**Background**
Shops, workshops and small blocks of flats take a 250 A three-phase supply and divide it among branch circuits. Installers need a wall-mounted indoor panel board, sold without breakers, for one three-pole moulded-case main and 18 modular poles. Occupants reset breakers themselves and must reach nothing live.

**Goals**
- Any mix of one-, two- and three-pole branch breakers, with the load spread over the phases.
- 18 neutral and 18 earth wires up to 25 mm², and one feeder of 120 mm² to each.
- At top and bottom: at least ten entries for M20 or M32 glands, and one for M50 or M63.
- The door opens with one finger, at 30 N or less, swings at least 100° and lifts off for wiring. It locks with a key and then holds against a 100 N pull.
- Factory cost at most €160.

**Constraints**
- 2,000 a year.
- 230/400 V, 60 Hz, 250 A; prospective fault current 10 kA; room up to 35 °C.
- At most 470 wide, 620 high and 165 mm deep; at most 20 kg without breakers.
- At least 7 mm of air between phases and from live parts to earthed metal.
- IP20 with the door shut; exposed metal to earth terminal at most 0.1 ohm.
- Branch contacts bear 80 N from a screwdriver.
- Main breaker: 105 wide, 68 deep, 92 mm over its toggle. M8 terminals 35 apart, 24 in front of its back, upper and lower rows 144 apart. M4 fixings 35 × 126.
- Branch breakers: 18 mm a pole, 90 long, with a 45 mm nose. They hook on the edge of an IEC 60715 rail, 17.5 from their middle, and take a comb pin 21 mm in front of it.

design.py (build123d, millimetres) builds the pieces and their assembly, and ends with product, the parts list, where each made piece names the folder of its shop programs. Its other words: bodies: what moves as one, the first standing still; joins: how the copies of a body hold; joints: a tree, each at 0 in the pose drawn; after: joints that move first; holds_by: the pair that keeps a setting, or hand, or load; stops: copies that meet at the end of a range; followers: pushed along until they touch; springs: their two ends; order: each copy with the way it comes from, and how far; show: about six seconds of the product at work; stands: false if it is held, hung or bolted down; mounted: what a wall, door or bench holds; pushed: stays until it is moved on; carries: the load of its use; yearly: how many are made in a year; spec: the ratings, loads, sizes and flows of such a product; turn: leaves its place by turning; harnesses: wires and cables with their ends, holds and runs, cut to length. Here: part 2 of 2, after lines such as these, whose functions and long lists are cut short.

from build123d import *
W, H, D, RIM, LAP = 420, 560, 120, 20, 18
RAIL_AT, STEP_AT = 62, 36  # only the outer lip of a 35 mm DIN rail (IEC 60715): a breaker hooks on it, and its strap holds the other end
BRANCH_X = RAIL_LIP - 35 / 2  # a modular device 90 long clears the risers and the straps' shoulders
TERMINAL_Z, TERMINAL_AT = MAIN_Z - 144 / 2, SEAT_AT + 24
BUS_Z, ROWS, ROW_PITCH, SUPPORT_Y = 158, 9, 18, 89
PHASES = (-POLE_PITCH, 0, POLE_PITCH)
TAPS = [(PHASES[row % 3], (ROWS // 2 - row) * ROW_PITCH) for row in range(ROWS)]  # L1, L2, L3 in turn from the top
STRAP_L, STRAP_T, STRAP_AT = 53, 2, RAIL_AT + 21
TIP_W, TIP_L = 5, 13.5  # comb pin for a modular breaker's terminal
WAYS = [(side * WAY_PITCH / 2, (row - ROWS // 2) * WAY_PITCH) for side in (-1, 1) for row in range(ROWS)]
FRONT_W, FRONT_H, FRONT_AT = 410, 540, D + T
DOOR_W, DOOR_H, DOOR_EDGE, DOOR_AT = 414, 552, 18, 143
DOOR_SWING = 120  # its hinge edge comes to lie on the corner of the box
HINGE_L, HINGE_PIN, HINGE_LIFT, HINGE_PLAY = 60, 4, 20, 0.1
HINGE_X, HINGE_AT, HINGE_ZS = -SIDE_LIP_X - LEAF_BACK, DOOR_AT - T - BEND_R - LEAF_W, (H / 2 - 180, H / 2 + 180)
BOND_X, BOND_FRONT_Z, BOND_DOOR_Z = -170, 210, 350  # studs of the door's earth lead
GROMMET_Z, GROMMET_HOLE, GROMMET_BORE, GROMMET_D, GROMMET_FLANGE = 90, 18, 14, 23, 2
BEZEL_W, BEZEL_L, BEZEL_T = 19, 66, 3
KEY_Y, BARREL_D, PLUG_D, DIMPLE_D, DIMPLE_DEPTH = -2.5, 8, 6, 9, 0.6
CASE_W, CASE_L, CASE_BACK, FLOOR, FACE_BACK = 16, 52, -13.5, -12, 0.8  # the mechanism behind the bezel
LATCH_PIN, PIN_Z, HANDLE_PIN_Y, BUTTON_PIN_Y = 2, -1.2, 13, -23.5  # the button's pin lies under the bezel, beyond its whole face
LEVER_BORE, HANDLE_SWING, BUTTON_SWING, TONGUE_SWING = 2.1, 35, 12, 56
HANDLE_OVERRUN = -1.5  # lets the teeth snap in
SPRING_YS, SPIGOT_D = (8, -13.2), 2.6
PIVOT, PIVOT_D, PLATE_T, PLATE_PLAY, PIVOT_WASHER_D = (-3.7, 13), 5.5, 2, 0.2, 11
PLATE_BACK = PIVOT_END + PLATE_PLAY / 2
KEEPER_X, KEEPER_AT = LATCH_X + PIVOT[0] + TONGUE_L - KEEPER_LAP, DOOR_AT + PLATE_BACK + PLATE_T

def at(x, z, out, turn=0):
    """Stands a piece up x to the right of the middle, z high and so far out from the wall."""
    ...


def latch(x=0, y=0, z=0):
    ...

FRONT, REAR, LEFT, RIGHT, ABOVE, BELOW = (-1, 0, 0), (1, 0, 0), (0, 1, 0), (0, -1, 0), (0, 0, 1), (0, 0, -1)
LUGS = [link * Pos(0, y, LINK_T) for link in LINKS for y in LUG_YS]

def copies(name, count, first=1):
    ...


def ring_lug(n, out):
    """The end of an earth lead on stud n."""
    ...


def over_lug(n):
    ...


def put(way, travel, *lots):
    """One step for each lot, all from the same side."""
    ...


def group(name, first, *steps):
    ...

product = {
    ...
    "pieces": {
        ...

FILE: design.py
        **{name: {"bought": size, "finish": "zinc steel"} for name, size in {
            "Earth base nut": "ISO4035 M6", "Earth washer": "ISO7089 M6", "Earth nut": "ISO7040 M6",
            "Support screw": "ISO7045 M5x12", "Bar screw": "ISO7045 M5x12", "Joint screw": "ISO7045 M5x12", "Strap screw": "ISO7045 M5x8",
            "Post bolt": "ISO4017 M6x16", "Lug bolt": "ISO4017 M10x30", "Lug washer": "ISO7089 M10", "Lug nut": "ISO4032 M10",
            "Cover screw": "ISO7380 M5x10", "Latch pin": "ISO2338 2x16", "Pivot screw": "ISO7380 M3x8", "Clamp screw": "ISO7045 M3x10"}.items()},
    },
    "bodies": {
        "box": ["Body-1"],
        "door": ["Door-1", *copies("Door leaf", 2), *copies("Bumper", 2), "Earth stud-2", "Earth base nut-2", *over_lug(2),
                 "Latch case-1", *copies("Latch pin", 2), "Latch spring-1", "Button spring-1", *copies("Latch clamp", 2),
                 *copies("Clamp washer", 2), *copies("Clamp screw", 2), "Pivot washer-1", "Pivot screw-1"],
        "button": ["Latch button-1"],
        "handle": ["Latch handle-1", "Lock barrel-1"],
        "plug": ["Lock plug-1"],
        "tongue": ["Lock plate-1"],
    },
    "joins": [
        # spot welds in the laps, plug welds in the hinge leaves, fillet tacks on chassis and keeper, nuts by projection, studs by discharge
        *[[copy, "Body-1", "weld"] for copy in copies("End plate", 2) + copies("Cover nut", 4) + copies("Chassis stud", 4)
          + copies("Post stud", 4) + ["Earth stud-4"]],
        *[[copy, "Pan-1", "weld"] for copy in copies("Rail", 2) + copies("Support pad", 2)],
        *[["Main seat-1", copy, "weld"] for copy in copies("Rail", 2) + ["Seat nut-1"]],
        *[[copy, "Dead front-1", "weld"] for copy in copies("Fixed leaf", 2) + copies("Rest pin", 2) + ["Keeper-1", "Earth stud-1", "Earth stud-3"]],
        *[[copy, "Door-1", "weld"] for copy in copies("Door leaf", 2) + ["Earth stud-2"]],
        ["Lock barrel-1", "Latch handle-1", "press"],
        ["Pivot screw-1", "Latch case-1", "glue"],  # screwed tight, with thread locker
        ["Barrier-1", "Dead front-1", "glue"],
        *[[copy, "Dead front-1", "press"] for copy in copies("Blank", 2)],  # snapped in
        *[[copy, "Door-1", "glue"] for copy in copies("Bumper", 2)],
    ],
    "joints": [
        # the latch holds the door only when shut; open, it stays where the hand leaves it
        {"name": "door", "type": "hinge", "on": "box", "moves": "door", "at": [-HINGE_AT, -HINGE_X, H / 2], "axis": BELOW,
         "range": [0, DOOR_SWING], "after": {"button": BUTTON_SWING, "handle": HANDLE_SWING}, "holds_by": ["Lock plate-1", "Keeper-1"]},
        {"name": "button", "type": "hinge", "on": "door", "moves": "button", "at": latch(0, BUTTON_PIN_Y, PIN_Z).position, "axis": LEFT,
         "range": [0, BUTTON_SWING]},
        {"name": "handle", "type": "hinge", "on": "door", "moves": "handle", "at": latch(0, HANDLE_PIN_Y, PIN_Z).position, "axis": LEFT,
         "range": [HANDLE_OVERRUN, HANDLE_SWING], "after": {"button": BUTTON_SWING}, "holds_by": ["Latch button-1", "Latch handle-1"]},
        {"name": "tongue", "type": "hinge", "on": "door", "moves": "tongue", "at": latch(*PIVOT, PLATE_BACK).position, "axis": REAR,
         "range": [2 * HANDLE_OVERRUN, TONGUE_SWING]},
        {"name": "key", "type": "hinge", "on": "handle", "moves": "plug", "at": latch(0, KEY_Y).position, "axis": REAR,
         "range": [0, 90], "holds_by": ["Lock plug-1", "Lock barrel-1"]},
    ],
    "stops": [
        {"joint": "door", "at": 0, "between": ["Bumper-1", "Dead front-1"]},
        {"joint": "door", "at": DOOR_SWING, "between": ["Door-1", "Body-1"]},
        *[{"joint": "button", "at": end, "between": ["Latch button-1", "Latch case-1"]} for end in (0, BUTTON_SWING)],
        *[{"joint": "handle", "at": end, "between": ["Latch handle-1", "Latch case-1"]} for end in (HANDLE_OVERRUN, HANDLE_SWING)],
    ],
    "followers": [{"joint": "tongue", "between": ["Lock plate-1", "Latch handle-1"], "pushed": True}],
    "springs": [{"copy": copy, "from": ["door", latch(0, y, FLOOR).position], "to": [lever, latch(0, y, FACE_BACK).position]}
                for copy, lever, y in zip(("Latch spring-1", "Button spring-1"), ("handle", "button"), SPRING_YS)],
    "harnesses": [{
        "name": "Door earth lead", "after": "Earth base nut-2",
        "ends": {"front": ring_lug(1, ABOVE), "door": ring_lug(2, BELOW)},
        "runs": [["front", 150, at(BOND_X + 25, (BOND_FRONT_Z + BOND_DOOR_Z) / 2, (FRONT_AT + DOOR_AT) / 2).position, "door"]],
        "wires": [["PE", "front.1", "door.1", "4 mm2 green-yellow flex"]],
    }, {
        "name": "Dead front earth lead", "after": "Earth base nut-4",
        "ends": {"front": {**ring_lug(3, BELOW), "after": "Cover screw-4"}, "box": ring_lug(4, BELOW)},
        "runs": [["box", 200, at(BOND_X - 10, GROMMET_Z, 0.7 * D).position, at(BOND_X, GROMMET_Z, D).position,
                  at(BOND_X, GROMMET_Z + 22, FRONT_AT + 12).position, "front"]],
        "wires": [["PE", "box.1", "front.1", "10 mm2 green-yellow flex"]],
    }],
    "order": [
        # box, chassis, dead front and door are each coated after their last weld, before anything else goes on
        {"put": ["Body-1"]},
        *put(REAR, 20, copies("Cover nut", 4)),
        *put(BELOW, 30, "End plate-1"),
        *put(ABOVE, 30, "End plate-2"),
        *put(FRONT, 130, copies("Chassis stud", 4), copies("Post stud", 4)),
        *put(RIGHT, 40, "Earth stud-4"),
        *[group(name, f"{name.title()} bar-1", *put(REAR, 40, copies("Lug bolt", 2, lug)),
                *put(FRONT, 40, *[copies(piece, 2, lug) for piece in ("Lug washer", "Lug lock washer", "Lug nut")],
                     copies("Terminal screw", len(WAYS), way)))
          for name, lug, way in (("earth", 1, 1), ("neutral", 3, len(WAYS) + 1))],
        *put(FRONT, 130, copies("Post washer", 4), copies("Earth post", 2), copies("Neutral insulator", 2), "@earth", "@neutral",
             copies("Post lock washer", 4), copies("Post bolt", 4)),
        group("bus", "Phase bar L2-1", *put(REAR, 30, copies("Bus support", 2)), *put(FRONT, 70, ["Phase bar L1-1", "Phase bar L3-1"]),
              *put(REAR, 30, copies("Bar washer", 6), copies("Bar screw", 6)),
              *put(FRONT, 70, copies("Centre riser", 3)),
              *put(FRONT, 12, copies("Joint washer", 9)[1::3], copies("Joint screw", 9)[1::3]),  # by bit ratchet, under the riser's top
              *put(FRONT, 70, copies("Side riser", 6), *[copies(name, 9)[::3] + copies(name, 9)[2::3] for name in ("Joint washer", "Joint screw")],
                   copies("Branch strap", 9), copies("Joint washer", 9, 10), copies("Strap screw", 9))),
        group("seat", "Main seat-1", *put(REAR, 20, "Seat nut-1")),
        group("chassis", "Pan-1", *put(FRONT, 100, copies("Support pad", 2), copies("Rail", 2), "@seat", "@bus",
                                       copies("Support washer", 4), copies("Support screw", 4))),
        *put(FRONT, 130, "@chassis", copies("Chassis nut", 4)),
        *put(RIGHT, 40, "Earth base nut-4", *over_lug(4)),
        group("front", "Dead front-1", *put(REAR, 20, copies("Rest pin", 2)),
              *put(FRONT, 30, copies("Fixed leaf", 2), "Keeper-1", ["Earth stud-1", "Earth stud-3"],
                   ["Earth base nut-1", "Earth base nut-3"], "Grommet-1", copies("Blank", 2)), *put(REAR, 20, "Barrier-1")),
        *put(FRONT, 30, "@front", copies("Cover washer", 4), copies("Cover screw", 4), *over_lug(3)),
        # the button is hooked under the bezel, and the handle past its teeth
        group("handle", "Latch handle-1", *put(REAR, 25, ["Lock barrel-1", "Lock plug-1"])),
        group("latch", "Latch case-1", *put(FRONT, 25, ["Latch spring-1", "Button spring-1"]),
              {"put": ["Latch button-1"], "path": [[-1, 0, 0], [0, 0, 4.6], [-25, 0, 0]]},
              {"put": ["@handle"], "path": [[0, 0, 0.6], [-25, 0, 0]]}, *put(RIGHT, 20, copies("Latch pin", 2))),
        group("door", "Door-1", *put(REAR, 30, copies("Door leaf", 2), "Earth stud-2", "Earth base nut-2", *over_lug(2), copies("Bumper", 2)),
              *put(FRONT, 25, "@latch"),
              *put(REAR, 20, copies("Latch clamp", 2), copies("Clamp washer", 2), copies("Clamp screw", 2),
                   "Lock plate-1", "Pivot washer-1", "Pivot screw-1")),
        # the door is dropped onto its pins while it stands open; nut 1 takes the ring of its lead before it is shut
        *put(FRONT, 30, *over_lug(1)),
        {"put": ["@door"], "turn": {"at": [-HINGE_AT, -HINGE_X, H / 2], "axis": BELOW, "angle": 90}, "path": [[0, 0, HINGE_LIFT + 2], [0, 40, 0]]},
    ],
    "show": [
        {"move": {"button": BUTTON_SWING}, "seconds": 0.4},
        {"move": {"handle": HANDLE_SWING}, "seconds": 0.4},
        {"move": {"button": 0}, "seconds": 0.2},
        {"move": {"door": 110}, "seconds": 2.2},
        {"move": {"door": 0}, "seconds": 2},
        {"move": {"button": BUTTON_SWING}, "seconds": 0.2},
        {"move": {"handle": 0}, "seconds": 0.4},
        {"move": {"button": 0}, "seconds": 0.2},
        {"move": {"key": 90}, "seconds": 0.4},
    ],
    "carries": [{"on": ["Main seat-1"], "newtons": 100}, {"on": copies("Rail", 2), "newtons": 50}],  # breakers and the hand on them
    "stands": False,
    "mounted": ["Body-1"],
    "spec": {"size": [DOOR_AT + BEZEL_T, W, H], "volts": 400, "amps": 250, "hz": 60,
             "ka": 10, "watts_lost": 12,  # of the copper alone; the installer's breakers are the protection
             "ip": "IP20",  # with the door shut; with it open, only once breakers or blanks fill every window
             # a pull at the locked door, a screwdriver on a breaker's terminal, a thumb, two fingertips
             "loads": [{"on": "Keeper-1", "newtons": 100, "way": FRONT, "at": at(KEEPER_X, H / 2 + PIVOT[1], KEEPER_AT).position},
                       {"on": "Branch strap-1", "newtons": 80, "way": REAR, "at": at((STRAP_L - TIP_L) / 2, BUS_Z + TAPS[0][1], STRAP_AT).position},
                       {"joint": "button", "newtons": 60}, {"joint": "handle", "newtons": 30}],
             "mates": [["Branch strap-1", "comb"], ["Rail-1", "DIN rail", at(BRANCH_X, BUS_Z, RAIL_AT).position, FRONT],
                       *[[f"Phase bar L{n + 1}-1", "lug M8", at(x, TERMINAL_Z, TERMINAL_AT).position, REAR] for n, x in enumerate(PHASES)],
                       *[[copy, "bar end 25", place.position, FRONT] for copy, place in zip(("Earth bar-1", "Neutral bar-1"), LUGS[::2])]]},
}
